**Background**

We build automation cells for small turning shops. Their lathes wait while an operator walks parts from a pallet to the chuck. We need a two-post gantry loading robot: a carriage that runs along an overhead beam, with an arm that lowers the gripper. The first three cells are promised within four months, and we expect to sell 60 a year.

**Goals**

- Carry 20 kg, gripper included.
- Travel at least 2,300 mm along the beam at 1.6 m/s, and at least 700 mm vertically at 0.8 m/s, between working limits.
- Bring the tool flange down to 1,150 mm above the floor or lower.
- Return to a taught position within ±0.2 mm.
- Run two shifts a day, with lubrication that needs no daily attention.
- Cost us no more than €12,000 to build, without cabinet and gripper.

**Constraints**

- Tool interface: ISO 9409-1-63-4-M6, with one electrical lead and 6 bar air brought to it.
- Floor space: 4,400 x 950 mm. Clear height: 3,900 mm, with the arm at the top of its stroke.
- Customers have a 500 kg workshop hoist. No single lift may exceed it.
- Concrete floors may be 15 mm out of level between the posts.
- The air carries oil mist and some chips.
- Supply is 220 V three-phase and 24 V, from a control cabinet that stands apart. We provide the cabinet, gripper and fence with a locked gate.
- Stops follow category 1 of IEC 60204-1. The load must not drop when power fails.
- The robot must not run off either end of its travel.

# The design

**What the hanging load asks of the beam**

The payload is 20 kg. I estimate 52 kg for a steel ram and 69 kg for a carriage with both drives, so 141 kg moves along the beam and 72 kg moves vertically. The beam carries 141 x 9.81 = 1,383 N, worst at midspan.

The vertical guide comes first. Rails fixed to the carriage would need a mast about a metre long, for the stroke plus the spread of the blocks, besides the ram itself. I put the rails on the ram and the blocks on the carriage, so the ram is its own mast. The ram passes behind the beam, its centre 240 mm from the beam's middle.

The carriage could hang on the beam's side or ride on top. On the side, all 1,383 N is overhung. On top, it is mainly the ram's 706 N, and the front face stays free for sensors and cables. The ram still makes 706 x 0.24 = 169 N m. Over rails 140 mm apart that is 1.2 kN up on the front rail and down on the rear one, so the blocks must hold both ways. Profile rails do.

The same moment twists the beam, so its section must be closed. A 200 x 180 x 8 tube has a torsion constant near 48 million mm⁴. The same wall as an open section gives 728 x 8³/3 = 0.12 million, nearly 400 times less. With columns 3,460 mm apart, the tube sags 1,383 x 3,460³/(48 x 205,000 x 28.4 million) = 0.2 mm. The same section in aluminium would sag three times as far and cost more, so the price aim decides for stock steel tube.

The columns are 180 x 8 square tube. If each takes half of a 2,600 N peak braking force as a plain cantilever, it moves 0.35 mm at its top. Gussets spread the load into a 25.4 mm base plate. That plate stands between nuts on eight M20 studs, above a separate 19 mm floor plate. The feet are offset 85 mm toward the ram.

The whole robot is over the hoist's 500 kg, so the beam bolts to the columns. Each joint has a milled cap and saddle, four M16 bolts and two 10 mm dowels.

**Two racks and one motor size**

A ball screw with 20 mm lead would need 4,800 rpm for 1.6 m/s, too fast for a slender screw about 3 m long. A belt is cheaper, but on the vertical axis a broken belt drops the load. I use module 2 racks on both axes, with the same 26-tooth pinion, 52 mm across the pitch circle.

One 1.5 kW servo type, 4.8 N m rated and 14.3 N m peak at 3,000 rpm, serves both axes and limits the variety to buy and stock:

- Along the beam, 5:1 gives 600 rpm x 163 mm = 1.63 m/s. Rated force is 4.8 x 5 x 0.95/0.026 = 877 N. Accelerating 141 kg at 4 m/s² takes 564 N, which leaves about 300 N for friction and rotors.
- Vertically, 10:1 gives 0.82 m/s and 1,750 N rated. Weight and 2 m/s² together need 850 N.

Holding the ram takes 706 x 0.026/10 = 1.8 N m at the motor. A spring-applied 8 N m brake holds four times that.

The worst tooth load is the vertical peak of 5,200 N. Over 23 mm of shared face the root stress is about 5,200/(23 x 2 x 0.35) = 323 MPa, so the pinion is case-hardened 16MnCr5, hobbed and then ground in the bore. The radial force on the shaft is 5,200/cos 20° = 5.5 kN. The reducer therefore has a long nose with taper roller bearings for 6 kN, which ends just short of the pinion. The teeth's middle is 32 mm beyond the nose, and with 8% in hand the maker has to confirm the 6 kN there before release.

In a peak stop with the ram down, 18 m/s² on ram and payload makes about 880 N m at the vertical guide. Its block rows are 143 mm apart, so each block sees about 3.4 kN. With peak vertical thrust added it stays under 8 kN, against a rating of 26.5 kN.

Each reducer sits on a slotted plate that moves ±2 mm. A jack screw pushes it toward the rack to take out tooth play. The reducer's own 5 arcmin is worth 0.04 mm at the pitch line.

**Straight seats on a welded frame**

At 60 a year, with first units due in four months, castings and moulds don't pay. The frame is sawn tube and laser-cut plate, welded, stress relieved and only then milled. Milling the whole top of the beam would thin its wall, so I weld on 12 mm pads and mill those. Rail and rack pads have a shoulder 3 mm high, which sets the straightness without a dial gauge. On the beam they are butted from two lengths, one for each milling set-up.

The carriage plates are milled 6061. The main deck, 530 x 230 x 30 mm, weighs about 10 kg; in steel it would be nearly 29 kg. A guide plate stands on it, reaches out behind the beam and carries the ram's blocks there. A motor wall and a cheek close the corner. The ram is 120 x 100 x 5 steel tube with welded pads, for the same cost reason as the beam. Brackets are laser-cut and folded.

**Leads, oil and the ends of travel**

The main drag chain lies in a tray in front of the beam and reaches less far forward than the vertical axis's motor, so it adds no depth. One tray shape, 1,650 mm long, is used twice. The chain has lanes for the five motor cables, a signal trunk, air and earth, and a divider keeps encoder leads from power leads. For testing, the motor cables hang to the floor; on site they are laid into the chain. A closed chain arches from carriage to ram and brings air and a five-pole lead to the ram's foot.

An electric pump with a 0.4 l tank feeds metering distributors for all eight blocks, the long rack and the vertical pinion.

From full speed I estimate 107 mm to stop along the beam and 27 mm vertically. The limits trip at least 122 mm and 35 mm before the rubber buffers.

**Putting it together**

A knock from the hanging beam could tip a free column, so its floor plate is anchored first and its top nuts are run on loosely as soon as it stands. Once the beam is bolted on and level, the nuts are tightened and the saddles reamed and dowelled. Rack, rails, blocks and end stops follow, then the carriage, ram, drives, chains and leads. For service, each motor comes off with its reducer and plate. The ram must be held first, because the brake leaves with the motor, and a loose prop can slip and drop 72 kg. So an M16 x 100 bolt waits in the guide plate, tightened on a 75 mm sleeve that keeps its end flush. With the sleeve taken off, it runs in through one of the slots in the ram's wall, and the ram is jogged down, at 10 mm/s at most, until the slot's end rests on it. If the motor can't do that, the hoist carries the ram while the brake is let off.

The ram's 706 N, 50 mm out from the plate, put about 150 MPa into the bolt's core, and the drive's rated 1,750 N on top makes it 510 MPa. Class 8.8 yields at 640 MPa. The peak thrust would bend the bolt, so the controller holds the motor to its rated torque in jog. A hard landing would bend it too. With a rotor of about 0.001 kg m², ram and rotor act like 220 kg, and the bolt gives 1 mm for 8 kN. At 10 mm/s they add 0.01 x √(220 x 8 million) = 420 N, or 90 MPa, which makes 600 MPa, so the controller allows no more speed there. That is only 6% under yield, with an estimated rotor and a thrust that builds up slowly, so a lower torque limit or a stronger bolt must be worked out before release. The bolt is put back on its sleeve before the robot runs.

**Against the brief**

- Payload 20 kg: met in drive force, brake and guides.
- Travel between limits: met, 2,625 mm and 780 mm.
- Speeds: met, 1.63 and 0.82 m/s.
- Lowest flange height: met, 1,036 mm at the working limit.
- Repeatability ±0.2 mm: to be tested.
- Two-shift duty and lubrication: to be tested. The vertical guide's peak load is under a third of its rating, but the guides' life and the tank's refill interval are still to be worked out. Open racks in chips may wear, and need covers if they do.
- Build cost €12,000: not costed. Stock tube, one servo type, shared pinions and no tooling serve it. Parts and hours must be priced.
- Three cells in four months, then 60 a year: not shown. Suppliers' delivery times and our shop hours have to be planned.
- Tool interface, lead and air: met, with four M6 threads on a 63 mm circle, a 40 mm recess, a 6 mm dowel hole, a five-pole socket and a union for 8 mm hose.
- Floor space: met, about 3,920 x 815 mm, with the chain's bend at its furthest.
- Height: met, about 3,480 mm over the arched chain at the top of the stroke.
- Hoist: met. The heaviest lift is the beam, about 280 kg even with its rails, rack and end stops.
- Floor 15 mm out: met. The studs leave 31 mm to raise a foot, but only 2 mm to lower it, so levelling starts at the high post.
- Oil mist and chips: to be tested. Blocks have wipers, but there are no bellows; if chips get past, the rails must be covered too.
- Supply: met, with 220 V servos and 2.3 A drawn from the cabinet's 5 A at 24 V.
- Category 1 stop: to be tested with the cabinet.
- Load held on power failure: met by the spring brake, to be proved on each robot.
- End stops: missed. That the buffers hold the drives' thrust in a slow overrun isn't shown, and they won't absorb an unbraked crash at full speed or a free fall of the ram. Shock absorbers must replace them within the travel to spare, for 141 x 1.63²/2 = 187 J plus rotor and drive thrust along the beam, and 706 x 0.85 = 600 J under a falling ram. They push back harder than the drives do. Over a 50 mm stroke the ram's fall alone makes 600/0.05 = 12 kN, and 60 mm out from the tube that bends the ram's cap at about 230 MPa, close to the yield of its S235. The absorbers' size and stroke, and the strength of the cap, the end stops and the pads under them, are still to be worked out.

Other trade-offs remain. The tool plate passes 26 mm from the near column's cap and 10 mm behind the beam, so a gripper that overhangs the plate loses travel; how much must be worked out from its drawing. The power cables bend at 9.6 diameters, so I buy chain cable rated for 7.5. I book 840 kg for the whole robot, which is what its pieces add up to, and the first one gets weighed.

The model that follows still has the rubber buffers. I won't release it until shock absorbers have taken their place, the reducer's maker has confirmed its load and the locking bolt's margin is settled.

design.py (build123d, millimetres) builds the pieces and their assembly, and ends with product, the parts list, where each made piece names the folder of its shop programs. Its other words: bodies: what moves as one, the first standing still; joins: how the copies of a body hold; joints: a tree, each at 0 in the pose drawn; stops: copies that meet at the end of a range; loops: pins that close a linkage; couples: gears, screws, belts and cables; cables: drawn only; order: each copy with the way it comes from, and how far; show: about six seconds of the product at work; carries: the load of its use; yearly: how many are made in a year; spec: the ratings, loads, sizes and flows of such a product; drives: what moves each axis; tools: tool points with their payload; unit: two parts of one bought reducer or screw. Part 1 of 3:

FILE: design.py
"""Two-post gantry loading robot: a rack-driven carriage (X) on a box beam, with a rack-driven ram (Z)."""

import math

from build123d import *


# ---------------------------------------------------------------- screws and holes
PITCH = {4: 0.7, 5: 0.8, 6: 1, 8: 1.25, 10: 1.5, 12: 1.75, 16: 2, 20: 2.5}
CLEAR = {4: 4.5, 5: 5.5, 6: 6.6, 8: 9, 10: 11, 12: 13.5, 16: 17.5, 20: 22}
COUNTERBORE = {5: (10, 5.5), 6: (11, 7), 8: (14, 9), 10: (18, 14)}  # diameter, depth
CAP_HEAD = {4: (7, 3), 5: (8.5, 4), 6: (10, 5), 8: (13, 6), 10: (16, 8)}  # ISO 4762 diameter, key
BUTTON_HEAD = {5: (9.5, 2.75, 3), 6: (10.5, 3.3, 4)}  # ISO 7380 diameter, height, key
FLATS = {5: 8, 6: 10, 12: 18, 16: 24, 20: 30}
BOLT_HEAD_H = {6: 4, 16: 10}
NUT_H = {5: 4.7, 6: 5.2, 20: 18}
THIN_NUT_H = {12: 6, 16: 8}
WASHER_T = 1.6
RUN_OUT = 3  # pitches of drilled hole under a blind thread
LEAD_IN = 0.5
PRESS, SLIP = 0.02, 0.03  # dowel holes are reamed so much under and over size
SHEET_T, SHEET_R = 2.66, 3  # light brackets and their bend radius
STRAP_T, STRAP_R = 4.76, 5  # loaded brackets and their bend radius
GUSSET_T, RIB_T = 12.7, 9.53
SNIPE = 8  # corner cut that clears a weld

# ---------------------------------------------------------------- feet and columns
COLUMN_X = 1730
COLUMN_W, COLUMN_L = 180, 1627
TUBE_WALL, TUBE_R = 8, 16
FOOT_Y = 85  # the feet reach further on the ram's side
FLOOR_W, FLOOR_L, FLOOR_T = 450, 770, 19.05
PLATE_CORNER = 10
ANCHOR_D = 20  # for M16 anchors, set on site
ANCHORS = [(x, y) for x in (-197, 197) for y in (-330, -110, 110, 330)]
STUDS = [(x, y) for x in (-146, 146) for y in (-295, -90, 90, 295)]
STUD_D, STUD_L = 20, 115
BOSS_D, BOSS_H = 45, 21
BASE_W, BASE_L, BASE_T = 350, 700, 25.4
BASE_TOP = 85.5
BASE_JACKS = [(x, y) for x in (-128, 128) for y in (-192, 192)]  # M12, for lifting eyes
DRAIN_D = 40
GUSSET_H, GUSSET_X, GUSSET_LAND = 520, 67, 6
FRONT_GUSSET_W, REAR_GUSSET_W = 170, 335
GUSSET_HOLE_D = 38
FRONT_GUSSET_HOLES, FRONT_GUSSET_SLOT = [(39, 300)], ((47, 200), (92, 78), 46)
REAR_GUSSET_HOLES, REAR_GUSSET_SLOT = [(43, 348), (55, 82), (252, 47)], ((77, 240), (162, 97), 76)
CAP_W, CAP_L, CAP_T, SADDLE_T = 270, 335, 22, 15.5
CAP_BOLTS = [(x, y) for x in (-94, 94) for y in (-143, 143)]
CAP_DOWELS, CAP_DOWEL_D, CAP_DOWEL_L = [(0, -143), (0, 143)], 10, 32
RIB_W, RIB_H, RIB_TOE, RIB_TOP = 65, 68, 20, 26
RIB_HOLE, RIB_HOLE_D = (32, 28), 22
SADDLE_RIB_X = 122
CAP_Z = BASE_TOP + COLUMN_L

# ---------------------------------------------------------------- beam
BEAM_L, BEAM_W, BEAM_H = 3714, 200, 180
BEAM_Z = CAP_Z + CAP_T + SADDLE_T
BEAM_TOP = BEAM_Z + BEAM_H
END_T, WINDOW = 7.94, (110, 90, 10)
PAD_T = 12
PAD_TOP = BEAM_TOP + PAD_T
X_PAD_W, RACK_PAD_W = 35, 28
DATUM_W, DATUM_H = 4, 3  # each pad's shoulder, which its rail or rack lies against
LEDGE_H = 4  # the edge on deck and guide plate that the master rail's blocks lie against
# Profile rails: section, hole pitch, screw, counterbore, length; then their blocks
X_GUIDE = dict(w=28, h=26, waist=20.5, pitch=80, screw=8, hole=9, head=14, sink=12, length=3440,
               top=45, gap=6, block_w=60, block_l=120.4, steel_l=93, holes=(60, 40), deep=10)
Z_GUIDE = dict(w=23, h=22, waist=16.6, pitch=60, screw=6, hole=7, head=11, sink=9, length=1160,
               top=40, gap=5.5, block_w=48, block_l=84, steel_l=58, holes=(35, 35), deep=8)
NIPPLE_L, NIPPLE_DOWN = 10, 9
X_RAIL_X, X_RAIL_Y = 100, 70
MODULE, PRESSURE_ANGLE, BACKLASH = 2, 20, 0.1
TOOTH_PITCH = math.pi * MODULE
RACK_W, RACK_TEETH, RACK_SCREW_Y = 24, 160, -14
RACK_L = RACK_TEETH * TOOTH_PITCH
RACK_DOWEL_D, RACK_DOWEL_L = 6, 32
X_RACK_START, X_RACK_METRES = -1240, 3
X_PAD_JOINT, RACK_PAD_METRES = X_GUIDE["pitch"] / 2, 1.5  # the beam's pads are butted from two lengths, one for each milling set-up
STOP_T, STOP_W, STOP_H, STOP_Y = 35, 120, 83, 32
STOP_FACES = (-1665, 1821)
STOP_SCREWS = [(0, y) for y in (-47, -15, 15, 47)]
STOP_DOWELS, STOP_DOWEL_D, STOP_DOWEL_L = [(0, -31), (0, 31)], 10, 24  # they take a blow's shear
STOP_BUFFER_Z = (60, 43)  # the buffer's hole and a spare
BUFFER_D, BUFFER_TIP, BUFFER_STUD, X_BUFFER_H, Z_BUFFER_H = 42, 24, 12, 40, 30

# ---------------------------------------------------------------- chain tray, sensors, junction boxes
TRAY_L, TRAY_W, TRAY_H, TRAY_T, TRAY_R = 1650, 120, 60, 1.9, 10.2  # two lengths, for the brake
TRAY_X, TRAY_Y, TRAY_Z = -40, -237, 1760
ARM_PITCH, ARM_W, ARM_BACK, ARM_LIP, ARM_T, ARM_R = 660, 50, 50, 38, 7.94, 12
ARM_XS = [TRAY_X + k * ARM_PITCH for k in range(-2, 3)]
ARM_SCREW_X, ARM_SCREW_Z, LIP_SCREW_Z = (-13, 13), 34, 24
TRAY_SCREWS = [x - TRAY_X + dx for x in ARM_XS for dx in ARM_SCREW_X if x + dx < TRAY_X]
TRAY_HOLE, TRAY_CORNER = 6, 8
RUN_OFF_W, RUN_OFF_FLAT, RUN_OFF_L, RUN_OFF_ANGLE = 95, 17, 17, 30  # the floor's end is turned down for the chain to roll over
TRUNK_LANE, AIR_LANE, EARTH_LANE = -18, 18, 30  # from the X chain's middle toward the front
AIR_INLET_AT, TRUNK_SOCKET_AT, PORT_HOLE = (-1625, -AIR_LANE), (-1585, -TRUNK_LANE), 16.5  # from the trays' joint
SENSOR_D, SENSOR_L, SENSOR_HOLE, SENSOR_GAP = 12, 65, 12.6, 2
X_SENSORS, X_SENSOR_OUT, X_SENSOR_TOP = (-1400, -1310, 1445), 21, 1955  # limit, home and slow-down, limit
HANK_Z, HANK_R, HANK_TURNS, HANK_PITCH = 1722, 22, 2.5, 5  # spare lead under each sensor
X_BRACKETS, X_BRACKET_Z = (-1355, 1490), 1921
X_BRACKET_L, X_BRACKET_W, X_BRACKET_H, X_BRACKET_SLOT = 120, 36, 36, 90
X_BRACKET_SCREWS = [(-26, -23), (26, -23)]
BOX_L, BOX_W, BOX_H, BOX_EAR = 130, 60, 22, 6
BOX_SCREWS = [(-58, 0), (58, 0)]
BOX_PORTS = [(x, y) for x in (32, 0) for y in (-15, 15)]
BOX_TRUNK_X, TRUNK_THREAD, TRUNK_PLUG_D, TRUNK_PLUG_L = -32, 23, 27, 60  # M23 x 1, 12 poles
BASE_BOX_Z = 1540
M12_PLUG_L = 36
LUG_D, LUG_T, LUG_L, LUG_BARREL, LUG_RISE = 12, 1, 21, 6, 3.2
TOOTHED_T = 0.7  # DIN 6798 washer, pressed flat
EARTH_YS, EARTH_Z, DECK_EARTH_AT = (-40, 40), 1625, (28, 25)  # bonding lead, site's earth, and on the carriage

# ---------------------------------------------------------------- carriage, from the middle of its deck
CARRIAGE_X = -60
DECK_FAR, DECK_NEAR = -255, 275  # the near end meets its buffer with the tool plate still 26 from the column's cap
DECK_T, DECK_FRONT, DECK_BACK, DECK_R = 30, -105, 125, 10
DECK_Z = PAD_TOP + X_GUIDE["top"] + DECK_T
X_BLOCKS = [(x, y) for y in (-X_RAIL_Y, X_RAIL_Y) for x in (-175, 175)]
WALL_H, WALL_T, WALL_FRONT, WALL_SLOPE = 233, 20, 30, 60
GUIDE_X, GUIDE_T, GUIDE_BACK = 53, 25, 335
OUTRIGGER_X = (38, 92)  # the deck's arm under the guide plate
CHEEK_X = -240
WALL_Y = DECK_BACK - WALL_T / 2
Z_BLOCK_ROWS = (45, 188)
Z_BLOCK_MID = sum(Z_BLOCK_ROWS) / 2
Z_METER_Y, PIPE_HOLE_Y, PIPE_HOLE_D, PIPE_PITCH = 66, 160, 22, 4.5  # oil for the Z blocks
LOCK_D, LOCK_L, LOCK_Z, LOCK_SLEEVE_D = 16, 100, 92, 24  # bolt that is run into one of the ram's slots before the Z motor comes off
GUIDE_FOOT_SCREWS, GUIDE_DOWELS = (55, 150, 200, 315), (100, 285)
WALL_FOOT_SCREWS, CHEEK_FOOT_SCREWS = (-185, -100, 20), (48, 90)
WALL_END_SCREWS = (35, 110, 200)
DOWEL_D, DOWEL_L, DOWEL_DEEP = 8, 40, 14
EDGE_THREAD = {5: 12, 6: 14, 8: 22}  # depth of the tapped holes in the plates' edges
PUMP_AT, PUMP_W, PUMP_H, PUMP_FOOT_T, PUMP_OUTLETS = (-210, -40), 80, 190, 4, (16, 30)
PUMP_TANK_Z, PUMP_TANK_H, PUMP_SOCKET = 40, 100, (-PUMP_W / 2, 0, 165)
PUMP_SCREWS = [(-25, -51), (25, 51)]
FLAG_X, FLAG_TAB, FLAG_W, FLAG_SCREWS = -42, 85, 26, (-25, 25)
FLAG_L, FLAG_WEB = 220, 16  # trips each limit 120 before its buffer, and covers it from there on
OIL_PLATE_Y, OIL_PLATE_Z = (-70, 106), (-35, 88)
OIL_PLATE_SCREWS = (-40, 68)
METER_Y, METER_Z, METER_T, METER_H = 28, 47, 16, 24
METER_PITCH, METER_END, METER_OUTLET_L, X_METER_WAYS, Z_METER_WAYS = 19, 12.5, 16, 6, 4
X_NOZZLE_L, Z_NOZZLE_L, NOZZLE_HEAD, X_NOZZLE_X, Z_NOZZLE_Z = 46, 60, 12, 95, 208  # drip on the X rack and the Z pinion
TOW_X, TOW_W, TOW_H = 152, 95, 58  # bracket that tows the X chain
TOW_HEEL, TOW_RISER, TOW_TIP = -83, -120, -300
TOW_SCREWS = [(-30, -93), (30, -93)]
TOW_RIB_W, TOW_RIB_H, TOW_RIB_X = 80, 42, 36
SHELF_W, SHELF_FRONT, SHELF_SCREWS = 140, 48, (-59, 59)
Z_BRACKET_X, Z_BRACKET_FOOT, Z_BRACKET_W, Z_BRACKET_Z = -172, 40, 138, (-99, 197)
Z_BRACKET_SCREWS, Z_TRIP = [(-198, 20), (-198, 170)], 35  # each Z limit trips so far before its buffer
CARRIAGE_BOX_AT = (72, 115)

# ---------------------------------------------------------------- drives, from the reducer's flange; the rack lies toward -y
X_DRIVE_AT, Z_DRIVE_AT = (185, 10), (-58, 111)
X_RATIO, Z_RATIO = 5, 10
MOUNT_W, MOUNT_L, MOUNT_T, MOUNT_R = 140, 180, 15, 8
MOUNT_SCREWS, MOUNT_SLOT = [(x, y) for x in (-57, 57) for y in (-76, 76)], 4
PILOT_D, PILOT_H, NOSE_D, NOSE_H, NOSE_HOLE = 80, 10, 62, 45, 68  # 115 frame reducer; its nose brings the bearing up to the pinion
REDUCER_D, REDUCER_L, REDUCER_PCD = 115, 150, 100
ADAPTER_W, ADAPTER_T = 142, 34
OUTPUT_D, OUTPUT_L, JOURNAL_D, SHOULDER = 25, 88, 35, 47
SUN_Z, HUB_D, COLLAR_D = 50, 40, 50
CLAMP_SCREW_AT = (16.5, 6, 132)  # in the reducer's slit input hub
KEY_W, KEY_H, KEY_L, KEY_SEAT, KEYWAY_TO = 8, 7, 36, 4, 15.8  # DIN 6885 A
KEY_Z = -(SHOULDER + OUTPUT_L) / 2
PINION_TEETH, PINION_W, PINION_L, PINION_HUB, PINION_FILLET = 26, 25, 42, 44, 1
PINION_R = MODULE * PINION_TEETH / 2
END_WASHER_D, END_WASHER_T, END_WASHER_SINK = 36, 8, 18
JACK_Y, JACK_SIZE, JACK_SCREWS, JACK_SCREW_L = 102, (50, 16, 18), (-17, 17), 35
MOTOR_W, MOTOR_PILOT, MOTOR_PCD, MOTOR_FLANGE_T = 130, 110, 145, 14  # 130 frame servo flange
MOTOR_SHAFT_D, MOTOR_SHAFT_L = 22, 55
MOTOR_KEY_W, MOTOR_KEY_L, MOTOR_KEY_SEAT, MOTOR_KEYWAY_TO, MOTOR_KEY_Z = 6, 32, 3.5, 13.8, -34  # DIN 6885 A
X_MOTOR_L, Z_MOTOR_L, ENCODER_D, ENCODER_L = 185, 230, 96, 55
MOTOR_SHIELD_T, SEAM_W, ENCODER_STEP, ENCODER_TOP_D = 52, 1, 36, 84
SHIELD_SCREWS = [(x * a, y * b) for a, b in ((56, 21), (21, 56)) for x in (-1, 1) for y in (-1, 1)]
RATING_PLATE, RATING_PLATE_Z = (32, 50, 0.6), 45
POWER_PLUG = dict(d=36, thread=28, rise=78, tail=50, seat=80, along=-28, turn=0)
ENCODER_PLUG = dict(d=30, thread=22, rise=66, tail=44, seat=74, along=27, turn=0)
BRAKE_PLUG = dict(d=22, thread=16, rise=54, tail=30, seat=72, along=-70, turn=90)
X_PLUGS, Z_PLUGS = (POWER_PLUG, ENCODER_PLUG), (POWER_PLUG, ENCODER_PLUG, BRAKE_PLUG)
SOCKET_L = 14
COIL_AT, COIL_R, COIL_PITCH, COIL_TURNS = (-730, -1650), 175, 12, 4.5  # the motor cables' spare length, in one coil on the floor
COIL_TAIL, PLUG_PITCH = 340, 45  # from the coil to the row of plugs
# No two plugs fit the same socket of the cabinet: size, angle of the coding key, and the cable's ring in the coil
CABINET_PLUGS = {
    "X power cabinet plug": dict(d=30, length=70, key=0, ring=1),
    "X encoder cabinet plug": dict(d=22, length=55, key=0, ring=0),
    "Z power cabinet plug": dict(d=30, length=70, key=80, ring=4),
    "Z encoder cabinet plug": dict(d=22, length=55, key=80, ring=3),
    "Brake cabinet plug": dict(d=18, length=48, key=0, ring=2),
}

# ---------------------------------------------------------------- ram, from the middle of its tube's foot
RAM_W, RAM_D, RAM_L, RAM_WALL, RAM_R = 120, 100, 1260, 5, 10
Z_PAD_W, Z_PAD_T, Z_PAD_START, Z_RACK_PAD_T = 28, 8, 58, 10
RAM_X = GUIDE_X - Z_GUIDE["top"] - Z_PAD_T - RAM_W / 2
RAM_Y, RAM_Z = 240, 1320
Z_RAIL_Y, Z_RAIL_START, Z_RACK_START = 35, 90, 210
Z_RAIL_MID = Z_RAIL_START + Z_GUIDE["length"] / 2
Z_RACK_X = Z_DRIVE_AT[0] + PINION_R - RAM_X
RAM_SLOT, RAM_SLOTS = (62, 34), [158 + 115 * k for k in range(10)]
HAND_HOLE_Z = 108
RAM_SPARE_HOLE = (31, 181)  # M8, under the rack's end
RAM_PORTS, RAM_PORT_Z, PORT_D, PORT_PITCH = (-18, 18), 92, 16, 1.5  # tool socket and air
RAM_CAP_X, RAM_CAP_W, RAM_CAP_T = (-66, 142), 116, 12.7
TOOL_W, TOOL_L, TOOL_T = 240, 260, 18.6
TOOL_HOLES = [(x, y) for x in (-100, 100) for y in (-110, 110)]
FLANGE_PCD, FLANGE_RECESS, FLANGE_DEEP, FLANGE_DOWEL = 63, 40, 6, 6  # ISO 9409-1-63-4-M6
TOOL_RIB, TOOL_RIB_HOLE, TOOL_RIB_HOLE_D, TOOL_RIB_X, TOOL_RIB_Y = 55, (19, 19), 13, 38, 30
BUMP_SIZE, BUMP_Z, BUMP_BUFFER_X, BUMP_GRIP = (56, 90, 28), 73, 35, 38
BUMP_DOWEL_D, BUMP_DOWEL_L, BUMP_DOWEL_DEEP = 16, 32, 21  # takes a blow's shear into the tube
TOP_BUFFER_X = GUIDE_X + GUIDE_T / 2 - RAM_X
DOG_SIZE, DOG_Y, DOG_ZS, DOG_SCREWS = (24, 36, 30), -20, (72, 1170), (-9, 9)
BLADE_L, BLADE_W, BLADE_R = 56, 14, 8  # the dog's track, which covers its sensor until the buffer is half squeezed

# ---------------------------------------------------------------- drag chains
# still: links at the fixed end that never leave their run; fold: most that a link turns on the next; lids: outer and inner, of a closed chain;
# lanes: where each lead lies, across and toward the bend's centre, and its diameter. On site the five motor cables lie side by side
# on the outside of the X chain's bend, and a divider in each link parts encoder cables and trunk from power and brake
MOTOR_LANES, MOTOR_ROW, DIVIDER_T = [(-34, 7), (-26, 7), (-4.5, 11), (7.5, 11), (25, 5)], -16, 2
X_LANES = [(TRUNK_LANE, 0, 8), (AIR_LANE, 0, 8), (EARTH_LANE, 0, 4.5), *[(across, MOTOR_ROW, d) for across, d in MOTOR_LANES]]
X_CHAIN = dict(name="X", pitch=80, h=64, w=95, side=9, bar=(28, 5), lids=(), pin=24, radius=90, fold=56, links=47, still=23, screw=6, screws=(-22, 22),
               lanes=X_LANES, dividers=(-12,))
Z_CHAIN = dict(name="Z", pitch=54, h=42, w=83, side=7, bar=(24, 4), lids=(51, 39), pin=15, radius=90, fold=36, links=25, still=10, screw=5, screws=(-24, 24),
               lanes=[(-5, 0, 8), (5, 0, 8)], dividers=())
RELIEF_T = 5  # strain relief in each end link
X_CHAIN_START, X_CHAIN_END = -1475, 224  # first pin on the tray, last pin on the carriage
Z_CHAIN_X, Z_CHAIN_Y = -46, 82
CHANNEL_W, CHANNEL_D, CHANNEL_H = 96, 58, 165
CHANNEL_SCREW_Z, CHANNEL_HOLE_Z, CABLE_HOLE_D = 112, 35, 30
GROMMET_D, GROMMET_BORE, GROMMET_LIP = 34, 22, 2.5
RAM_CABLE_HOLE = (Z_CHAIN_X - RAM_X, Z_CHAIN_Y + 2 * Z_CHAIN["radius"] - RAM_Y)

# ---------------------------------------------------------------- screws by use: thread and length
CAP_SCREWS = {
    "X rail screw": (8, 25), "Z rail screw": (6, 20), "Rack screw": (6, 25), "End stop screw": (10, 80),
    "Tray arm screw": (6, 16), "Bracket screw": (5, 10), "Box screw": (4, 12), "X block screw": (8, 30),
    "Z block screw": (6, 25), "Wall foot screw": (8, 40), "Wall end screw": (8, 30), "Reducer screw": (8, 20),
    "Reducer plate screw": (8, 35), "Jack block screw": (6, 30), "Motor screw": (8, 30),
    "Chain bracket screw": (6, 16), "Distributor screw": (5, 25), "Buffer block screw": (8, 50), "Dog screw": (5, 30),
    "Hub clamp screw": (5, 16), "Earth screw": (6, 8),
}
BUTTON_SCREWS = {
    "Tray screw": (5, 8), "Distributor plate screw": (6, 12), "X chain screw": (6, 16), "Z chain screw": (5, 12),
}

# ---------------------------------------------------------------- strokes, buffer to buffer
X_RANGE = [STOP_FACES[0] + X_BUFFER_H - DECK_FAR - CARRIAGE_X, STOP_FACES[1] - X_BUFFER_H - DECK_NEAR - SHEET_T - CARRIAGE_X]
Z_RANGE = [DECK_Z + WALL_H + Z_BUFFER_H - RAM_Z - RAM_L, DECK_Z - DECK_T - Z_BUFFER_H - RAM_Z - BUMP_Z - BUMP_SIZE[2] / 2]
Z_SENSORS = [RAM_Z + z + end - DECK_Z + way * (BLADE_L / 2 - Z_TRIP) for z, end, way in zip(DOG_ZS, reversed(Z_RANGE), (1, -1))]


# ================================================================ hole patterns and bend lines
def bolt_circle(diameter):
    half = diameter / 2 * math.cos(math.radians(45))
    return [(x, y) for x in (-half, half) for y in (-half, half)]


def rail_holes(guide):
    count = int((guide["length"] - 2 * guide["hole"]) // guide["pitch"]) + 1
    return [(k - (count - 1) / 2) * guide["pitch"] for k in range(count)]


def rack_holes(metres):
    return [RACK_L * (k + 0.5) / 8 for k in range(round(8 * metres))]


def rack_dowels(metres):
    """Two in each length of pad."""
    span = min(metres, RACK_PAD_METRES)
    return [(RACK_L * (k * span + x), RACK_SCREW_Y) for k in range(round(metres / span)) for x in (1 / 8, span - 1 / 8)]


def meter_outlets(ways):
    return [METER_PITCH * (k - (ways - 1) / 2) for k in range(ways)]


def meter_screws(ways):
    return [way * METER_PITCH * (ways / 2 - 1) for way in (-1, 1)]


def block_holes(guide):
    along, across = guide["holes"]
    return [(x, y) for x in (-along / 2, along / 2) for y in (-across / 2, across / 2)]


def shifted(points, by):
    return [(x + by[0], y + by[1]) for x, y in points]


def on_wall(points):
    """Points of the Z drive as they lie on the motor wall."""
    return shifted([(-y, x) for x, y in points], Z_DRIVE_AT)


JACK_HOLES = [(x, JACK_Y) for x in JACK_SCREWS]
DECK_BLOCK_HOLES = [p for at in X_BLOCKS for p in shifted(block_holes(X_GUIDE), at)]
DECK_WALL_HOLES = ([(GUIDE_X + GUIDE_T / 2, y) for y in GUIDE_FOOT_SCREWS] + [(x, WALL_Y) for x in WALL_FOOT_SCREWS]
                   + [(CHEEK_X + WALL_T / 2, y) for y in CHEEK_FOOT_SCREWS])
DECK_DOWELS = [(GUIDE_X + GUIDE_T / 2, y) for y in GUIDE_DOWELS]
X_NOZZLE_AT, Z_NOZZLE_AT = (X_NOZZLE_X, X_DRIVE_AT[1] - PINION_R), (Z_DRIVE_AT[0], Z_NOZZLE_Z)
DECK_THREADS = {8: shifted(MOUNT_SCREWS, X_DRIVE_AT), 5: shifted(PUMP_SCREWS, PUMP_AT),
                6: shifted(JACK_HOLES, X_DRIVE_AT) + shifted(TOW_SCREWS, (TOW_X, 0)) + [X_NOZZLE_AT, DECK_EARTH_AT]}
WALL_THREADS = {8: on_wall(MOUNT_SCREWS), 6: on_wall(JACK_HOLES) + [Z_NOZZLE_AT], 5: Z_BRACKET_SCREWS}
Z_BLOCKS = [(RAM_Y + y, z) for y in (-Z_RAIL_Y, Z_RAIL_Y) for z in Z_BLOCK_ROWS]
GUIDE_BLOCK_HOLES = [p for at in Z_BLOCKS for p in shifted(block_holes(Z_GUIDE), at)]
Z_METER_HOLES = [(Z_METER_Y, Z_BLOCK_MID + z) for z in meter_screws(Z_METER_WAYS)]
DECK_LEDGE, GUIDE_LEDGE = -X_RAIL_Y - X_GUIDE["block_w"] / 2, RAM_Y + Z_RAIL_Y + Z_GUIDE["block_w"] / 2
WALL_END_HOLES = [(WALL_Y, z) for z in WALL_END_SCREWS]
CHEEK_BOX_HOLES = shifted([(y, x) for x, y in BOX_SCREWS], CARRIAGE_BOX_AT)
COLUMN_THREADS = {4: [(y, BASE_BOX_Z - BASE_TOP + x) for x, y in BOX_SCREWS], 6: [(y, EARTH_Z - BASE_TOP) for y in EARTH_YS]}
BEAM_THREADS = {6: [(x + dx, TRAY_Z + ARM_SCREW_Z - BEAM_Z) for x in ARM_XS for dx in ARM_SCREW_X],
                5: [p for x in X_BRACKETS for p in shifted(X_BRACKET_SCREWS, (x, X_BRACKET_Z - BEAM_Z))]}
TRAY_CHAIN_HOLES = [(X_CHAIN_START - X_CHAIN["pitch"] / 2 - TRAY_X, y) for y in X_CHAIN["screws"]]
TOW_CHAIN_HOLES = [(X_CHAIN_END - X_CHAIN["pitch"] / 2 - TOW_X, TRAY_Y + y) for y in X_CHAIN["screws"]]
OIL_PLATE_HOLES = [(y, -DECK_T / 2) for y in OIL_PLATE_SCREWS]
METER_HOLES = [(METER_Y + y, METER_Z) for y in meter_screws(X_METER_WAYS)]

# Pads, about the rail's middle or the rack's pitch line: ends, width, thickness, the face of the shoulder, tapped and dowel holes by size.
# Drill and tap run on into the tube's wall under them
X_RAIL_PAD, SHORT_RAIL_PAD = (
    dict(ends=(start, end), width=X_PAD_W, thickness=PAD_T, datum=-X_GUIDE["w"] / 2,
         threads={8: [(x, 0) for x in rail_holes(X_GUIDE) if start < x < end]}, dowels={})
    for start, end in ((-X_GUIDE["length"] / 2, X_PAD_JOINT), (X_PAD_JOINT, X_GUIDE["length"] / 2)))
Z_RAIL_PAD = dict(ends=(Z_PAD_START, Z_RAIL_START + Z_GUIDE["length"]), width=Z_PAD_W, thickness=Z_PAD_T, datum=-Z_GUIDE["w"] / 2,
                  threads={6: [(Z_RAIL_MID + x, 0) for x in rail_holes(Z_GUIDE)], 8: [(BUMP_Z, 0)]}, dowels={},
                  bare=Z_RAIL_START - Z_PAD_START)  # no shoulder under the buffer block
X_RACK_PAD, Z_RACK_PAD = (
    dict(ends=(0, metres * RACK_L), width=RACK_PAD_W, thickness=thickness, datum=MODULE - RACK_W,
         threads={6: [(x, RACK_SCREW_Y) for x in rack_holes(metres)]}, dowels={RACK_DOWEL_D: rack_dowels(metres)})
    for metres, thickness in ((RACK_PAD_METRES, PAD_T), (1, Z_RACK_PAD_T)))
STOP_PAD = dict(ends=(-STOP_W / 2, STOP_W / 2), width=STOP_T, thickness=PAD_T, datum=None,
                threads={10: [(y, x) for x, y in STOP_SCREWS]}, dowels={STOP_DOWEL_D: [(y, x) for x, y in STOP_DOWELS]})

# Outlines of the carriage's plates, anticlockwise
DECK_OUTLINE = [(DECK_FAR, DECK_FRONT), (DECK_NEAR, DECK_FRONT), (DECK_NEAR, DECK_BACK), (OUTRIGGER_X[1], DECK_BACK),
                (OUTRIGGER_X[1], GUIDE_BACK), (OUTRIGGER_X[0], GUIDE_BACK), (OUTRIGGER_X[0], DECK_BACK), (DECK_FAR, DECK_BACK)]
WALL_OUTLINE = [(CHEEK_X + WALL_T, 0), (GUIDE_X, 0), (GUIDE_X, WALL_H), (CHEEK_X + WALL_T, WALL_H)]
GUIDE_OUTLINE, CHEEK_OUTLINE = (
    [(WALL_FRONT, 0), (back, 0), (back, WALL_H), (WALL_FRONT + WALL_SLOPE, WALL_H), (WALL_FRONT, WALL_H - WALL_SLOPE)]
    for back in (GUIDE_BACK, DECK_BACK))

# Middle lines (y, z) of the bent pieces
TRAY_LINE = [((TRAY_T - TRAY_W) / 2, TRAY_H), ((TRAY_T - TRAY_W) / 2, TRAY_T / 2),
             ((TRAY_W - TRAY_T) / 2, TRAY_T / 2), ((TRAY_W - TRAY_T) / 2, TRAY_H)]
ARM_LINE = [(TRAY_Y - (TRAY_W + ARM_T) / 2, ARM_LIP), (TRAY_Y - (TRAY_W + ARM_T) / 2, -ARM_T / 2),
            (-(BEAM_W + ARM_T) / 2, -ARM_T / 2), (-(BEAM_W + ARM_T) / 2, ARM_BACK)]
X_BRACKET_LINE = [(-X_BRACKET_W, -SHEET_T / 2), (-SHEET_T / 2, -SHEET_T / 2), (-SHEET_T / 2, -X_BRACKET_H)]
FLAG_Z = X_SENSOR_TOP + SENSOR_GAP + SHEET_T / 2 - DECK_Z
FLAG_LINE = [(-FLAG_W, FLAG_Z), (-SHEET_T / 2, FLAG_Z), (-SHEET_T / 2, -4)]
TOW_LINE = [(TOW_TIP, TOW_H - STRAP_T / 2), (TOW_RISER, TOW_H - STRAP_T / 2), (TOW_RISER, STRAP_T / 2), (TOW_HEEL, STRAP_T / 2)]
Z_BRACKET_LINE = [(-Z_BRACKET_FOOT, SHEET_T / 2), (-SHEET_T / 2, SHEET_T / 2), (-SHEET_T / 2, Z_BRACKET_W)]
Z_SENSOR_Y = RAM_Y + DOG_Y + (DOG_SIZE[1] + BLADE_W) / 2
Z_SENSOR_OUT = Z_SENSOR_Y - DECK_BACK
CHANNEL_LINE = [((SHEET_T - CHANNEL_W) / 2, CHANNEL_D - SHEET_T), ((SHEET_T - CHANNEL_W) / 2, -SHEET_T / 2),
                ((CHANNEL_W - SHEET_T) / 2, -SHEET_T / 2), ((CHANNEL_W - SHEET_T) / 2, CHANNEL_D - SHEET_T)]


def gusset_outline(width, height, toe=GUSSET_LAND, top=GUSSET_LAND):
    return [(SNIPE, 0), (width, 0), (width, toe), (top, height), (0, height), (0, SNIPE)]


# ================================================================ features that several pieces share
UP = (Align.CENTER, Align.CENTER, Align.MIN)
DOWN = (Align.CENTER, Align.CENTER, Align.MAX)


def facing(origin, z_dir, x_dir=None):
    """A place whose z points along z_dir; its x is upright unless it is given."""
    return Location(Plane(origin, x_dir=x_dir or ((1, 0, 0) if z_dir[2] else (0, 0, 1)), z_dir=z_dir))


def at_height(points, z):
    return [Pos(x, y, z) for x, y in points]


def holes(places, diameter, depth):
    with Locations(*places):
        Cylinder(diameter / 2, depth, align=DOWN, mode=Mode.SUBTRACT)


def blind_threads(places, size, depth):
    holes(places, size, depth)
    holes(places, size - PITCH[size], depth + RUN_OUT * PITCH[size])


def counterbores(places, size, depth):
    holes(places, CLEAR[size], depth)
    holes(places, *COUNTERBORE[size])


def disc(diameter, z0, z1, mode=Mode.ADD):
    with Locations((0, 0, z0)):
        Cylinder(diameter / 2, z1 - z0, align=UP, mode=mode)


def hexagon(flats, z0, z1, mode=Mode.ADD):
    with BuildSketch(Plane.XY.offset(z0)) as section:
        RegularPolygon(flats / 2, 6, major_radius=False)
    extrude(section.sketch, amount=z1 - z0, mode=mode)


def plate_sketch(width, length):
    with BuildSketch() as plate:
        Rectangle(width, length)
        chamfer(plate.vertices(), PLATE_CORNER)
    return plate.sketch


def outline_sketch(points):
    with BuildSketch() as plate:
        Polygon(*points, align=None)
    return plate.sketch


def bent_sheet(line, thickness, radius, x0, x1):
    """Sheet along x, bent at the corners of its middle line."""
    with BuildSketch(Plane.YZ.offset(x0)) as section:
        with BuildLine():
            FilletPolyline(*line, radius=radius + thickness / 2)
        trace(line_width=thickness)
    extrude(section.sketch, amount=x1 - x0, dir=(1, 0, 0))


def gusset(outline, thickness, eyes, eye_d, slot=None):
    with BuildPart() as plate:
        with BuildSketch():
            Polygon(*outline, align=None)
            with Locations(*eyes):
                Circle(eye_d / 2, mode=Mode.SUBTRACT)
            if slot:
                start, end, width = slot
                SlotCenterPoint((Vector(start) + Vector(end)) / 2, end, width, mode=Mode.SUBTRACT)
        extrude(amount=thickness / 2, both=True)
    return plate.part


def pad(ends, width, thickness, datum, threads, dowels, bare=0):
    length, along_edge = ends[1] - ends[0], (Align.MIN, Align.MIN, Align.MIN)
    with BuildPart() as bar:
        with Locations((ends[0], datum - DATUM_W if datum else -width / 2)):
            Box(length, width, thickness, align=along_edge)
            if datum:
                with Locations((bare, 0)):
                    Box(length - bare, DATUM_W, thickness + DATUM_H, align=along_edge)
        for size, points in threads.items():
            holes(at_height(points, thickness), size, thickness)
        for size, points in dowels.items():
            holes(at_height(points, thickness), size - PRESS, thickness)
    return bar.part


# ================================================================ feet and columns
def make_floor_plate():
    with BuildPart() as plate:
        extrude(plate_sketch(FLOOR_W, FLOOR_L), amount=FLOOR_T)
        holes(at_height(ANCHORS, FLOOR_T), ANCHOR_D, FLOOR_T)
    return plate.part


def make_stud_boss():
    with BuildPart() as boss:
        disc(BOSS_D, 0, BOSS_H)
        chamfer(boss.edges().sort_by(Axis.Z)[-1], 2 * LEAD_IN)
        disc(STUD_D, 0, BOSS_H, Mode.SUBTRACT)
    return boss.part


def make_base_plate():
    with BuildPart() as plate:
        extrude(plate_sketch(BASE_W, BASE_L), amount=BASE_T)
        holes(at_height(STUDS, BASE_T), CLEAR[STUD_D], BASE_T)
        holes(at_height(BASE_JACKS, BASE_T), 12, BASE_T)
        holes([Pos(0, -FOOT_Y, BASE_T)], DRAIN_D, BASE_T)
    return plate.part


def make_column_tube():
    with BuildPart() as tube:
        with BuildSketch():
            RectangleRounded(COLUMN_W, COLUMN_W, TUBE_R)
            offset(amount=-TUBE_WALL, mode=Mode.SUBTRACT)
        extrude(amount=COLUMN_L)
        for size, points in COLUMN_THREADS.items():
            holes([facing((-COLUMN_W / 2, y, z), (-1, 0, 0)) for y, z in points], size, TUBE_WALL)
    return tube.part


def make_front_gusset():
    return gusset(gusset_outline(FRONT_GUSSET_W, GUSSET_H), GUSSET_T, FRONT_GUSSET_HOLES, GUSSET_HOLE_D, FRONT_GUSSET_SLOT)


def make_rear_gusset():
    return gusset(gusset_outline(REAR_GUSSET_W, GUSSET_H), GUSSET_T, REAR_GUSSET_HOLES, GUSSET_HOLE_D, REAR_GUSSET_SLOT)


def make_corner_rib():
    return gusset(gusset_outline(RIB_W, RIB_H, RIB_TOE, RIB_TOP), RIB_T, [RIB_HOLE], RIB_HOLE_D)


def make_column_cap():
    with BuildPart() as plate:
        extrude(plate_sketch(CAP_W, CAP_L), amount=CAP_T)
        holes(at_height(CAP_BOLTS, CAP_T), 16, CAP_T)
        holes(at_height(CAP_DOWELS, CAP_T), CAP_DOWEL_D - PRESS, CAP_T)
    return plate.part


# ================================================================ beam
def make_saddle():
    with BuildPart() as plate:
        extrude(plate_sketch(CAP_W, CAP_L), amount=SADDLE_T)
        holes(at_height(CAP_BOLTS, SADDLE_T), CLEAR[16], SADDLE_T)
        holes(at_height(CAP_DOWELS, SADDLE_T), CAP_DOWEL_D + SLIP, SADDLE_T)
    return plate.part


def make_beam_tube():
    with BuildPart() as tube:
        with BuildSketch(Plane.YZ):
            with Locations((0, BEAM_H / 2)):
                RectangleRounded(BEAM_W, BEAM_H, TUBE_R)
            offset(amount=-TUBE_WALL, mode=Mode.SUBTRACT)
        extrude(amount=BEAM_L / 2, both=True)
        for size, points in BEAM_THREADS.items():
            holes([facing((x, -BEAM_W / 2, z), (0, -1, 0)) for x, z in points], size, TUBE_WALL)
    return tube.part


def make_beam_end_plate():
    with BuildPart() as plate:
        with BuildSketch():
            RectangleRounded(BEAM_W, BEAM_H, TUBE_R)
            RectangleRounded(*WINDOW, mode=Mode.SUBTRACT)
        extrude(amount=END_T)
    return plate.part


def make_x_rail_pad():
    return pad(**X_RAIL_PAD)


def make_short_rail_pad():
    return pad(**SHORT_RAIL_PAD)


def make_x_rack_pad():
    return pad(**X_RACK_PAD)


def make_stop_pad():
    return pad(**STOP_PAD)


def make_end_stop():
    with BuildPart() as block:
        Box(STOP_T, STOP_W, STOP_H, align=UP)
        counterbores(at_height(STOP_SCREWS, STOP_H), 10, STOP_H)
        holes([facing((x, y, 0), (0, 0, -1)) for x, y in STOP_DOWELS], STOP_DOWEL_D + SLIP, DOWEL_DEEP)
        holes([facing((STOP_T / 2, 0, z), (1, 0, 0)) for z in STOP_BUFFER_Z], 8, STOP_T)
    return block.part


def make_chain_tray():
    with BuildPart() as tray:
        bent_sheet(TRAY_LINE, TRAY_T, TRAY_R, -TRAY_L, 0)
        chamfer(tray.edges().filter_by(Axis.Y).group_by(Axis.Z)[-1].group_by(Axis.X)[0], TRAY_CORNER)
        knee = Vector(-TRAY_L - RUN_OFF_FLAT, TRAY_T / 2)
        with BuildSketch(Plane.XZ):
            with BuildLine():
                FilletPolyline((-TRAY_L, TRAY_T / 2), knee, knee - Vector(RUN_OFF_L, 0).rotate(Axis.Z, RUN_OFF_ANGLE), radius=TRAY_R + TRAY_T / 2)
            trace(line_width=TRAY_T)
        extrude(amount=RUN_OFF_W / 2, both=True)
        holes([facing((x, -TRAY_W / 2, LIP_SCREW_Z), (0, -1, 0)) for x in TRAY_SCREWS], TRAY_HOLE, TRAY_W)
        holes(at_height(TRAY_CHAIN_HOLES, TRAY_T), CLEAR[6], TRAY_T)
        holes(at_height([AIR_INLET_AT, TRUNK_SOCKET_AT], TRAY_T), PORT_HOLE, TRAY_T)
    return tray.part


def make_tray_arm():
    with BuildPart() as arm:
        bent_sheet(ARM_LINE, ARM_T, ARM_R, -ARM_W / 2, ARM_W / 2)
        holes([facing((x, -BEAM_W / 2, ARM_SCREW_Z), (0, 1, 0)) for x in ARM_SCREW_X], CLEAR[6], ARM_T)
        holes([facing((x, TRAY_Y - TRAY_W / 2, LIP_SCREW_Z), (0, 1, 0)) for x in ARM_SCREW_X], 5, ARM_T)
    return arm.part


def make_x_sensor_bracket():
    with BuildPart() as bracket:
        bent_sheet(X_BRACKET_LINE, SHEET_T, SHEET_R, -X_BRACKET_L / 2, X_BRACKET_L / 2)
        with BuildSketch():
            with Locations((0, -X_SENSOR_OUT)):
                SlotCenterToCenter(X_BRACKET_SLOT, SENSOR_HOLE)
        extrude(amount=-SHEET_T, mode=Mode.SUBTRACT)
        holes([facing((x, 0, z), (0, 1, 0)) for x, z in X_BRACKET_SCREWS], CLEAR[5], SHEET_T)
    return bracket.part


# ================================================================ carriage
def make_carriage_plate():
    with BuildPart() as deck:
        with BuildSketch() as plan:
            Polygon(*DECK_OUTLINE, align=None)
            fillet([v for v in plan.vertices() if round(v.Y) == DECK_BACK and round(v.X) in OUTRIGGER_X], DECK_R)
        extrude(amount=-DECK_T)
        with Locations((DECK_FAR, DECK_FRONT, -DECK_T)):
            Box(DECK_NEAR - DECK_FAR, DECK_LEDGE - DECK_FRONT, LEDGE_H, align=(Align.MIN, Align.MIN, Align.MAX))
        holes([Pos(*X_DRIVE_AT)], NOSE_HOLE, DECK_T)
        counterbores(at_height(DECK_BLOCK_HOLES, 0), 8, DECK_T)
        counterbores([facing((x, y, -DECK_T), (0, 0, -1)) for x, y in DECK_WALL_HOLES], 8, DECK_T)
        holes(at_height(DECK_DOWELS, 0), DOWEL_D - PRESS, DECK_T)
        for size, points in DECK_THREADS.items():
            holes(at_height(points, 0), size, DECK_T)
        blind_threads([facing((FLAG_X + x, DECK_FRONT, -DECK_T / 2), (0, -1, 0)) for x in FLAG_SCREWS], 5, EDGE_THREAD[5])
        blind_threads([facing((DECK_NEAR, y, z), (1, 0, 0)) for y, z in OIL_PLATE_HOLES], 6, EDGE_THREAD[6])
    return deck.part


def make_guide_plate():
    with BuildPart() as plate:
        extrude(outline_sketch(GUIDE_OUTLINE), amount=GUIDE_T)
        with Locations((GUIDE_LEDGE, 0)):
            Box(GUIDE_BACK - GUIDE_LEDGE, WALL_H, LEDGE_H, align=(Align.MIN, Align.MIN, Align.MAX))
        counterbores(at_height(GUIDE_BLOCK_HOLES, GUIDE_T), 6, GUIDE_T)
        counterbores(at_height(WALL_END_HOLES, GUIDE_T), 8, GUIDE_T)
        holes([Pos(PIPE_HOLE_Y, Z_BLOCK_MID, GUIDE_T)], PIPE_HOLE_D, GUIDE_T)
        holes([Pos(RAM_Y, LOCK_Z, GUIDE_T)], LOCK_D, GUIDE_T)
        holes(at_height(Z_METER_HOLES, GUIDE_T), 5, GUIDE_T)
        blind_threads([facing((y, 0, GUIDE_T / 2), (0, -1, 0)) for y in GUIDE_FOOT_SCREWS], 8, EDGE_THREAD[8])
        holes([facing((y, 0, GUIDE_T / 2), (0, -1, 0)) for y in GUIDE_DOWELS], DOWEL_D + SLIP, DOWEL_DEEP)
    return plate.part


def make_locking_sleeve():
    with BuildPart() as sleeve:
        disc(LOCK_SLEEVE_D, 0, LOCK_L - GUIDE_T)
        disc(CLEAR[LOCK_D], 0, LOCK_L - GUIDE_T, Mode.SUBTRACT)
    return sleeve.part


def make_motor_wall():
    with BuildPart() as wall:
        extrude(outline_sketch(WALL_OUTLINE), amount=WALL_T)
        holes([Pos(*Z_DRIVE_AT, WALL_T)], NOSE_HOLE, WALL_T)
        for size, points in WALL_THREADS.items():
            holes(at_height(points, WALL_T), size, WALL_T)
        blind_threads([facing((x, 0, WALL_T / 2), (0, -1, 0)) for x in WALL_FOOT_SCREWS], 8, EDGE_THREAD[8])
        for x, way in ((GUIDE_X, 1), (CHEEK_X + WALL_T, -1)):
            blind_threads([facing((x, z, WALL_T / 2), (way, 0, 0)) for z in WALL_END_SCREWS], 8, EDGE_THREAD[8])
        blind_threads([facing((Z_CHAIN_X + x, WALL_H, WALL_T / 2), (0, 1, 0)) for x in SHELF_SCREWS], 6, EDGE_THREAD[6])
    return wall.part


def make_cheek():
    with BuildPart() as cheek:
        extrude(outline_sketch(CHEEK_OUTLINE), amount=WALL_T)
        counterbores([facing((y, z, 0), (0, 0, -1)) for y, z in WALL_END_HOLES], 8, WALL_T)
        holes(at_height(CHEEK_BOX_HOLES, WALL_T), 4, WALL_T)
        blind_threads([facing((y, 0, WALL_T / 2), (0, -1, 0)) for y in CHEEK_FOOT_SCREWS], 8, EDGE_THREAD[8])
    return cheek.part


def make_reducer_plate():
    with BuildPart() as plate:
        with BuildSketch():
            RectangleRounded(MOUNT_W, MOUNT_L, MOUNT_R)
            Circle(PILOT_D / 2, mode=Mode.SUBTRACT)  # H7, for the reducer's pilot
            with Locations(*MOUNT_SCREWS):
                SlotCenterToCenter(MOUNT_SLOT, CLEAR[8], rotation=90, mode=Mode.SUBTRACT)
        extrude(amount=-MOUNT_T)
        chamfer(plate.edges().filter_by(GeomType.CIRCLE).group_by(SortBy.RADIUS)[-1].sort_by(Axis.Z)[-1], LEAD_IN)
        counterbores([facing((x, y, -MOUNT_T), (0, 0, -1)) for x, y in bolt_circle(REDUCER_PCD)], 8, MOUNT_T)
    return plate.part


def make_jack_block():
    length, width, height = JACK_SIZE
    with BuildPart() as block:
        Box(length, width, height, align=UP)
        holes([Pos(x, 0, height) for x in JACK_SCREWS], CLEAR[6], height)
        holes([facing((0, width / 2, MOUNT_T / 2), (0, 1, 0))], 6, width)
    return block.part


def tooth_flank():
    """Points of a pinion tooth's involute, from the base circle to the tip."""
    pressure = math.radians(PRESSURE_ANGLE)
    base, tip = PINION_R * math.cos(pressure), PINION_R + MODULE
    half = (TOOTH_PITCH / 2 - BACKLASH) / (2 * PINION_R) + math.tan(pressure) - pressure
    rolls = [math.sqrt((tip / base) ** 2 - 1) * k / 5 for k in (0, 2, 3, 4, 5)]
    return [Vector(base * math.hypot(1, t), 0).rotate(Axis.Z, math.degrees(half - t + math.atan(t))) for t in rolls]


def make_pinion():
    flank, root = tooth_flank(), PINION_R - 1.25 * MODULE
    with BuildSketch() as tooth:
        with BuildLine():
            Line((0, 0), flank[0])
            Spline(*flank)
            mirror(about=Plane.XZ)
            ThreePointArc(flank[-1], (PINION_R + MODULE, 0), (flank[-1].X, -flank[-1].Y))
        make_face()
    with BuildPart() as pinion:
        with BuildSketch():
            Circle(root)
            with PolarLocations(0, PINION_TEETH):
                add(tooth.sketch)
        extrude(amount=PINION_W)
        disc(PINION_HUB, PINION_W, PINION_L)
        disc(OUTPUT_D, 0, PINION_L, Mode.SUBTRACT)
        chamfer(pinion.edges().filter_by(GeomType.CIRCLE).group_by(SortBy.RADIUS)[0], LEAD_IN)
        fillet(pinion.faces().filter_by(Plane.XY).sort_by(Axis.Z)[1].inner_wires()[0].edges(), PINION_FILLET)
        Box(KEYWAY_TO, KEY_W, PINION_L, align=(Align.MIN, Align.CENTER, Align.MIN), mode=Mode.SUBTRACT)
    return pinion.part


def make_end_washer():
    with BuildPart() as washer:
        disc(END_WASHER_D, 0, END_WASHER_T)
        chamfer(washer.edges().sort_by(Axis.Z)[-1], 2 * LEAD_IN)
        with Locations((0, 0, END_WASHER_T)):
            CounterSinkHole(CLEAR[8] / 2, END_WASHER_SINK / 2, counter_sink_angle=90)
    return washer.part


def make_sensor_flag():
    with BuildPart() as flag:
        bent_sheet(FLAG_LINE, SHEET_T, SHEET_R, -FLAG_L / 2, FLAG_L / 2)
        with Locations(*[(way * (FLAG_L + FLAG_TAB) / 2, 0, FLAG_Z + FLAG_WEB) for way in (-1, 1)]):
            Box(FLAG_L, FLAG_W, -FLAG_Z, align=UP, mode=Mode.SUBTRACT)
        holes([facing((x, 0, -DECK_T / 2), (0, 1, 0)) for x in FLAG_SCREWS], CLEAR[5], SHEET_T)
    return flag.part


def make_tow_bracket():
    with BuildPart() as bracket:
        bent_sheet(TOW_LINE, STRAP_T, STRAP_R, -TOW_W / 2, TOW_W / 2)
        holes(at_height(TOW_SCREWS, STRAP_T) + at_height(TOW_CHAIN_HOLES, TOW_H), CLEAR[6], STRAP_T)
    return bracket.part


def make_tow_rib():
    with BuildPart() as rib:
        extrude(outline_sketch(gusset_outline(TOW_RIB_W, TOW_RIB_H)), amount=STRAP_T / 2, both=True)
    return rib.part


def make_z_sensor_bracket():
    with BuildPart() as bracket:
        bent_sheet(Z_BRACKET_LINE, SHEET_T, SHEET_R, *Z_BRACKET_Z)
        holes([Pos(z, x - Z_BRACKET_X, SHEET_T) for x, z in Z_BRACKET_SCREWS], CLEAR[5], SHEET_T)
        holes([facing((z, 0, Z_SENSOR_OUT), (0, 1, 0)) for z in Z_SENSORS], SENSOR_HOLE, SHEET_T)
    return bracket.part


def make_distributor_plate():
    with BuildPart() as plate:
        with BuildSketch():
            with Locations((sum(OIL_PLATE_Y) / 2, sum(OIL_PLATE_Z) / 2)):
                RectangleRounded(OIL_PLATE_Y[1] - OIL_PLATE_Y[0], OIL_PLATE_Z[1] - OIL_PLATE_Z[0], SHEET_R)
        extrude(amount=SHEET_T)
        holes(at_height(OIL_PLATE_HOLES, SHEET_T), CLEAR[6], SHEET_T)
        holes(at_height(METER_HOLES, SHEET_T), CLEAR[5], SHEET_T)
    return plate.part


def make_chain_shelf():
    with BuildPart() as shelf:
        with BuildSketch():
            with Locations((0, (SHELF_FRONT + DECK_BACK) / 2)):
                RectangleRounded(SHELF_W, DECK_BACK - SHELF_FRONT, SHEET_R)
        extrude(amount=STRAP_T)
        holes([Pos(x, WALL_Y, STRAP_T) for x in SHELF_SCREWS], CLEAR[6], STRAP_T)
    return shelf.part


def make_chain_channel():
    with BuildPart() as channel:
        bent_sheet(CHANNEL_LINE, SHEET_T, SHEET_R, 0, CHANNEL_H)
        holes([Pos(CHANNEL_SCREW_Z, y) for y in Z_CHAIN["screws"]], CLEAR[5], SHEET_T)
        holes([Pos(CHANNEL_HOLE_Z, 0)], CABLE_HOLE_D, SHEET_T)
    return channel.part

# ================================================================ ram
def make_ram_tube():
    with BuildPart() as tube:
        with BuildSketch():
            RectangleRounded(RAM_W, RAM_D, RAM_R)
            offset(amount=-RAM_WALL, mode=Mode.SUBTRACT)
        extrude(amount=RAM_L)
        for wall, heights in (((RAM_W / 2, 0, 0), RAM_SLOTS), ((0, RAM_D / 2, 0), RAM_SLOTS), ((0, -RAM_D / 2, 0), [HAND_HOLE_Z])):
            with BuildSketch(Plane(facing(wall, wall))):
                with Locations(*[(z, 0) for z in heights]):
                    SlotOverall(*RAM_SLOT)
            extrude(amount=-RAM_WALL, mode=Mode.SUBTRACT)
        holes([facing((RAM_W / 2, y, BUMP_Z), (1, 0, 0)) for y in (-Z_RAIL_Y, Z_RAIL_Y)], 8, RAM_WALL)  # tapped in line with the pads
        holes([facing((RAM_W / 2, 0, BUMP_Z), (1, 0, 0))], BUMP_DOWEL_D + SLIP, RAM_WALL)
        holes([facing((RAM_SPARE_HOLE[0], -RAM_D / 2, RAM_SPARE_HOLE[1]), (0, -1, 0))], 8, RAM_WALL)
        holes([facing((x, RAM_D / 2, RAM_PORT_Z), (0, 1, 0)) for x in RAM_PORTS], PORT_D, RAM_WALL)
        holes([facing((-RAM_W / 2, DOG_Y + y, z), (-1, 0, 0)) for z in DOG_ZS for y in DOG_SCREWS], 5, RAM_WALL)
    return tube.part


def make_z_rail_pad():
    return pad(**Z_RAIL_PAD)


def make_z_rack_pad():
    return pad(**Z_RACK_PAD)


def make_ram_cap():
    with BuildPart() as cap:
        with BuildSketch():
            with Locations((sum(RAM_CAP_X) / 2, 0)):
                RectangleRounded(RAM_CAP_X[1] - RAM_CAP_X[0], RAM_CAP_W, STRAP_R)
        extrude(amount=RAM_CAP_T)
        holes([Pos(*RAM_CABLE_HOLE, RAM_CAP_T)], CABLE_HOLE_D, RAM_CAP_T)
        holes([Pos(TOP_BUFFER_X, 0, RAM_CAP_T)], 8, RAM_CAP_T)
    return cap.part


def make_tool_plate():
    with BuildPart() as plate:
        extrude(plate_sketch(TOOL_W, TOOL_L), amount=TOOL_T)
        holes(at_height(TOOL_HOLES, TOOL_T), CLEAR[8], TOOL_T)
        holes([Pos(0, 0, TOOL_T)], FLANGE_RECESS, FLANGE_DEEP)
        chamfer(plate.edges().filter_by(GeomType.CIRCLE).group_by(SortBy.RADIUS)[-1].sort_by(Axis.Z)[-1], LEAD_IN)
        holes(at_height(bolt_circle(FLANGE_PCD), TOOL_T), 6, TOOL_T)
        holes([Pos(FLANGE_PCD / 2, 0, TOOL_T)], FLANGE_DOWEL, TOOL_T)
    return plate.part


def make_tool_rib():
    return gusset(gusset_outline(TOOL_RIB, TOOL_RIB), RIB_T, [TOOL_RIB_HOLE], TOOL_RIB_HOLE_D)


def make_buffer_block():
    depth, width, height = BUMP_SIZE
    with BuildPart() as block:
        Box(height, width, depth, align=UP)
        screws = [Pos(0, y, depth) for y in (-Z_RAIL_Y, Z_RAIL_Y)]
        holes(screws, CLEAR[8], depth)
        holes(screws, COUNTERBORE[8][0], depth - BUMP_GRIP)
        holes([facing((height / 2, 0, BUMP_BUFFER_X), (1, 0, 0))], 8, height)
        holes([facing((0, 0, 0), (0, 0, -1))], BUMP_DOWEL_D - PRESS, BUMP_DOWEL_DEEP)
    return block.part


def make_limit_dog():
    with BuildPart() as dog:
        with BuildSketch() as plan:
            Rectangle(*DOG_SIZE[:2])
            with Locations((0, (DOG_SIZE[1] + BLADE_W) / 2)):
                Rectangle(BLADE_L, BLADE_W)
            fillet(plan.vertices().group_by(Axis.Y)[1].sort_by(Axis.X)[1:3], BLADE_R)
        extrude(amount=DOG_SIZE[2])
        counterbores([Pos(0, y, DOG_SIZE[2]) for y in DOG_SCREWS], 5, DOG_SIZE[2])
    return dog.part


# ================================================================ bought: guides and racks
def rail_sketch(guide, play=0):
    w, n, h = guide["w"] / 2 + play, guide["waist"] / 2 + play, guide["h"]
    side = [(w, 0), (w, h * 0.45), (n, h * 0.58), (n, h * 0.68), (w, h * 0.8), (w, h * 0.95 + play), (w - h * 0.05, h + play)]
    with BuildSketch(Plane.YZ) as section:
        Polygon(*side, *[(-y, z) for y, z in reversed(side)], align=None)
    return section.sketch


def make_rail(guide):
    with BuildPart() as rail:
        extrude(rail_sketch(guide), amount=guide["length"] / 2, both=True)
        screws = [Pos(x, 0, guide["h"]) for x in rail_holes(guide)]
        holes(screws, guide["hole"], guide["h"])
        holes(screws, guide["head"], guide["sink"])
    return rail.part


def make_block(guide):
    height = guide["top"] - guide["gap"]
    with BuildPart() as block:
        with Locations((0, 0, guide["gap"])):
            Box(guide["steel_l"], guide["block_w"], height, align=UP)
            chamfer(block.edges().filter_by(Axis.X).group_by(Axis.Z)[-1], 1)
            Box(guide["block_l"], guide["block_w"] - 2, height - 2, align=UP)  # end caps with their wipers
        with Locations(facing((guide["block_l"] / 2, 0, guide["top"] - NIPPLE_DOWN), (1, 0, 0))):
            Cylinder(4, NIPPLE_L, align=UP)
        extrude(rail_sketch(guide, 0.05), amount=guide["block_l"] / 2, both=True, mode=Mode.SUBTRACT)
        holes(at_height(block_holes(guide), guide["top"]), guide["screw"], guide["deep"])
    return block.part


def make_rack(metres):
    length = metres * RACK_L
    slope, tip, root = math.tan(math.radians(PRESSURE_ANGLE)), MODULE, -1.25 * MODULE
    flank = [(TOOTH_PITCH / 4 - y * slope, y) for y in (root, tip)]
    tooth = flank + [(-x, y) for x, y in reversed(flank)]
    teeth = [((k + 0.5) * TOOTH_PITCH + x, y) for k in reversed(range(metres * RACK_TEETH)) for x, y in tooth]
    with BuildPart() as rack:
        extrude(outline_sketch([(0, tip - RACK_W), (length, tip - RACK_W), (length, root), *teeth, (0, root)]), amount=RACK_W)
        counterbores([Pos(x, RACK_SCREW_Y, RACK_W) for x in rack_holes(metres)], 6, RACK_W)
        holes(at_height(rack_dowels(metres), RACK_W), RACK_DOWEL_D, RACK_W)
    return rack.part


def make_buffer(height):
    with BuildPart() as buffer:
        Cone(BUFFER_D / 2, BUFFER_TIP / 2, height, align=UP)
        fillet(buffer.edges().sort_by(Axis.Z)[-1], 4)
        disc(8, -BUFFER_STUD, 0)
    return buffer.part
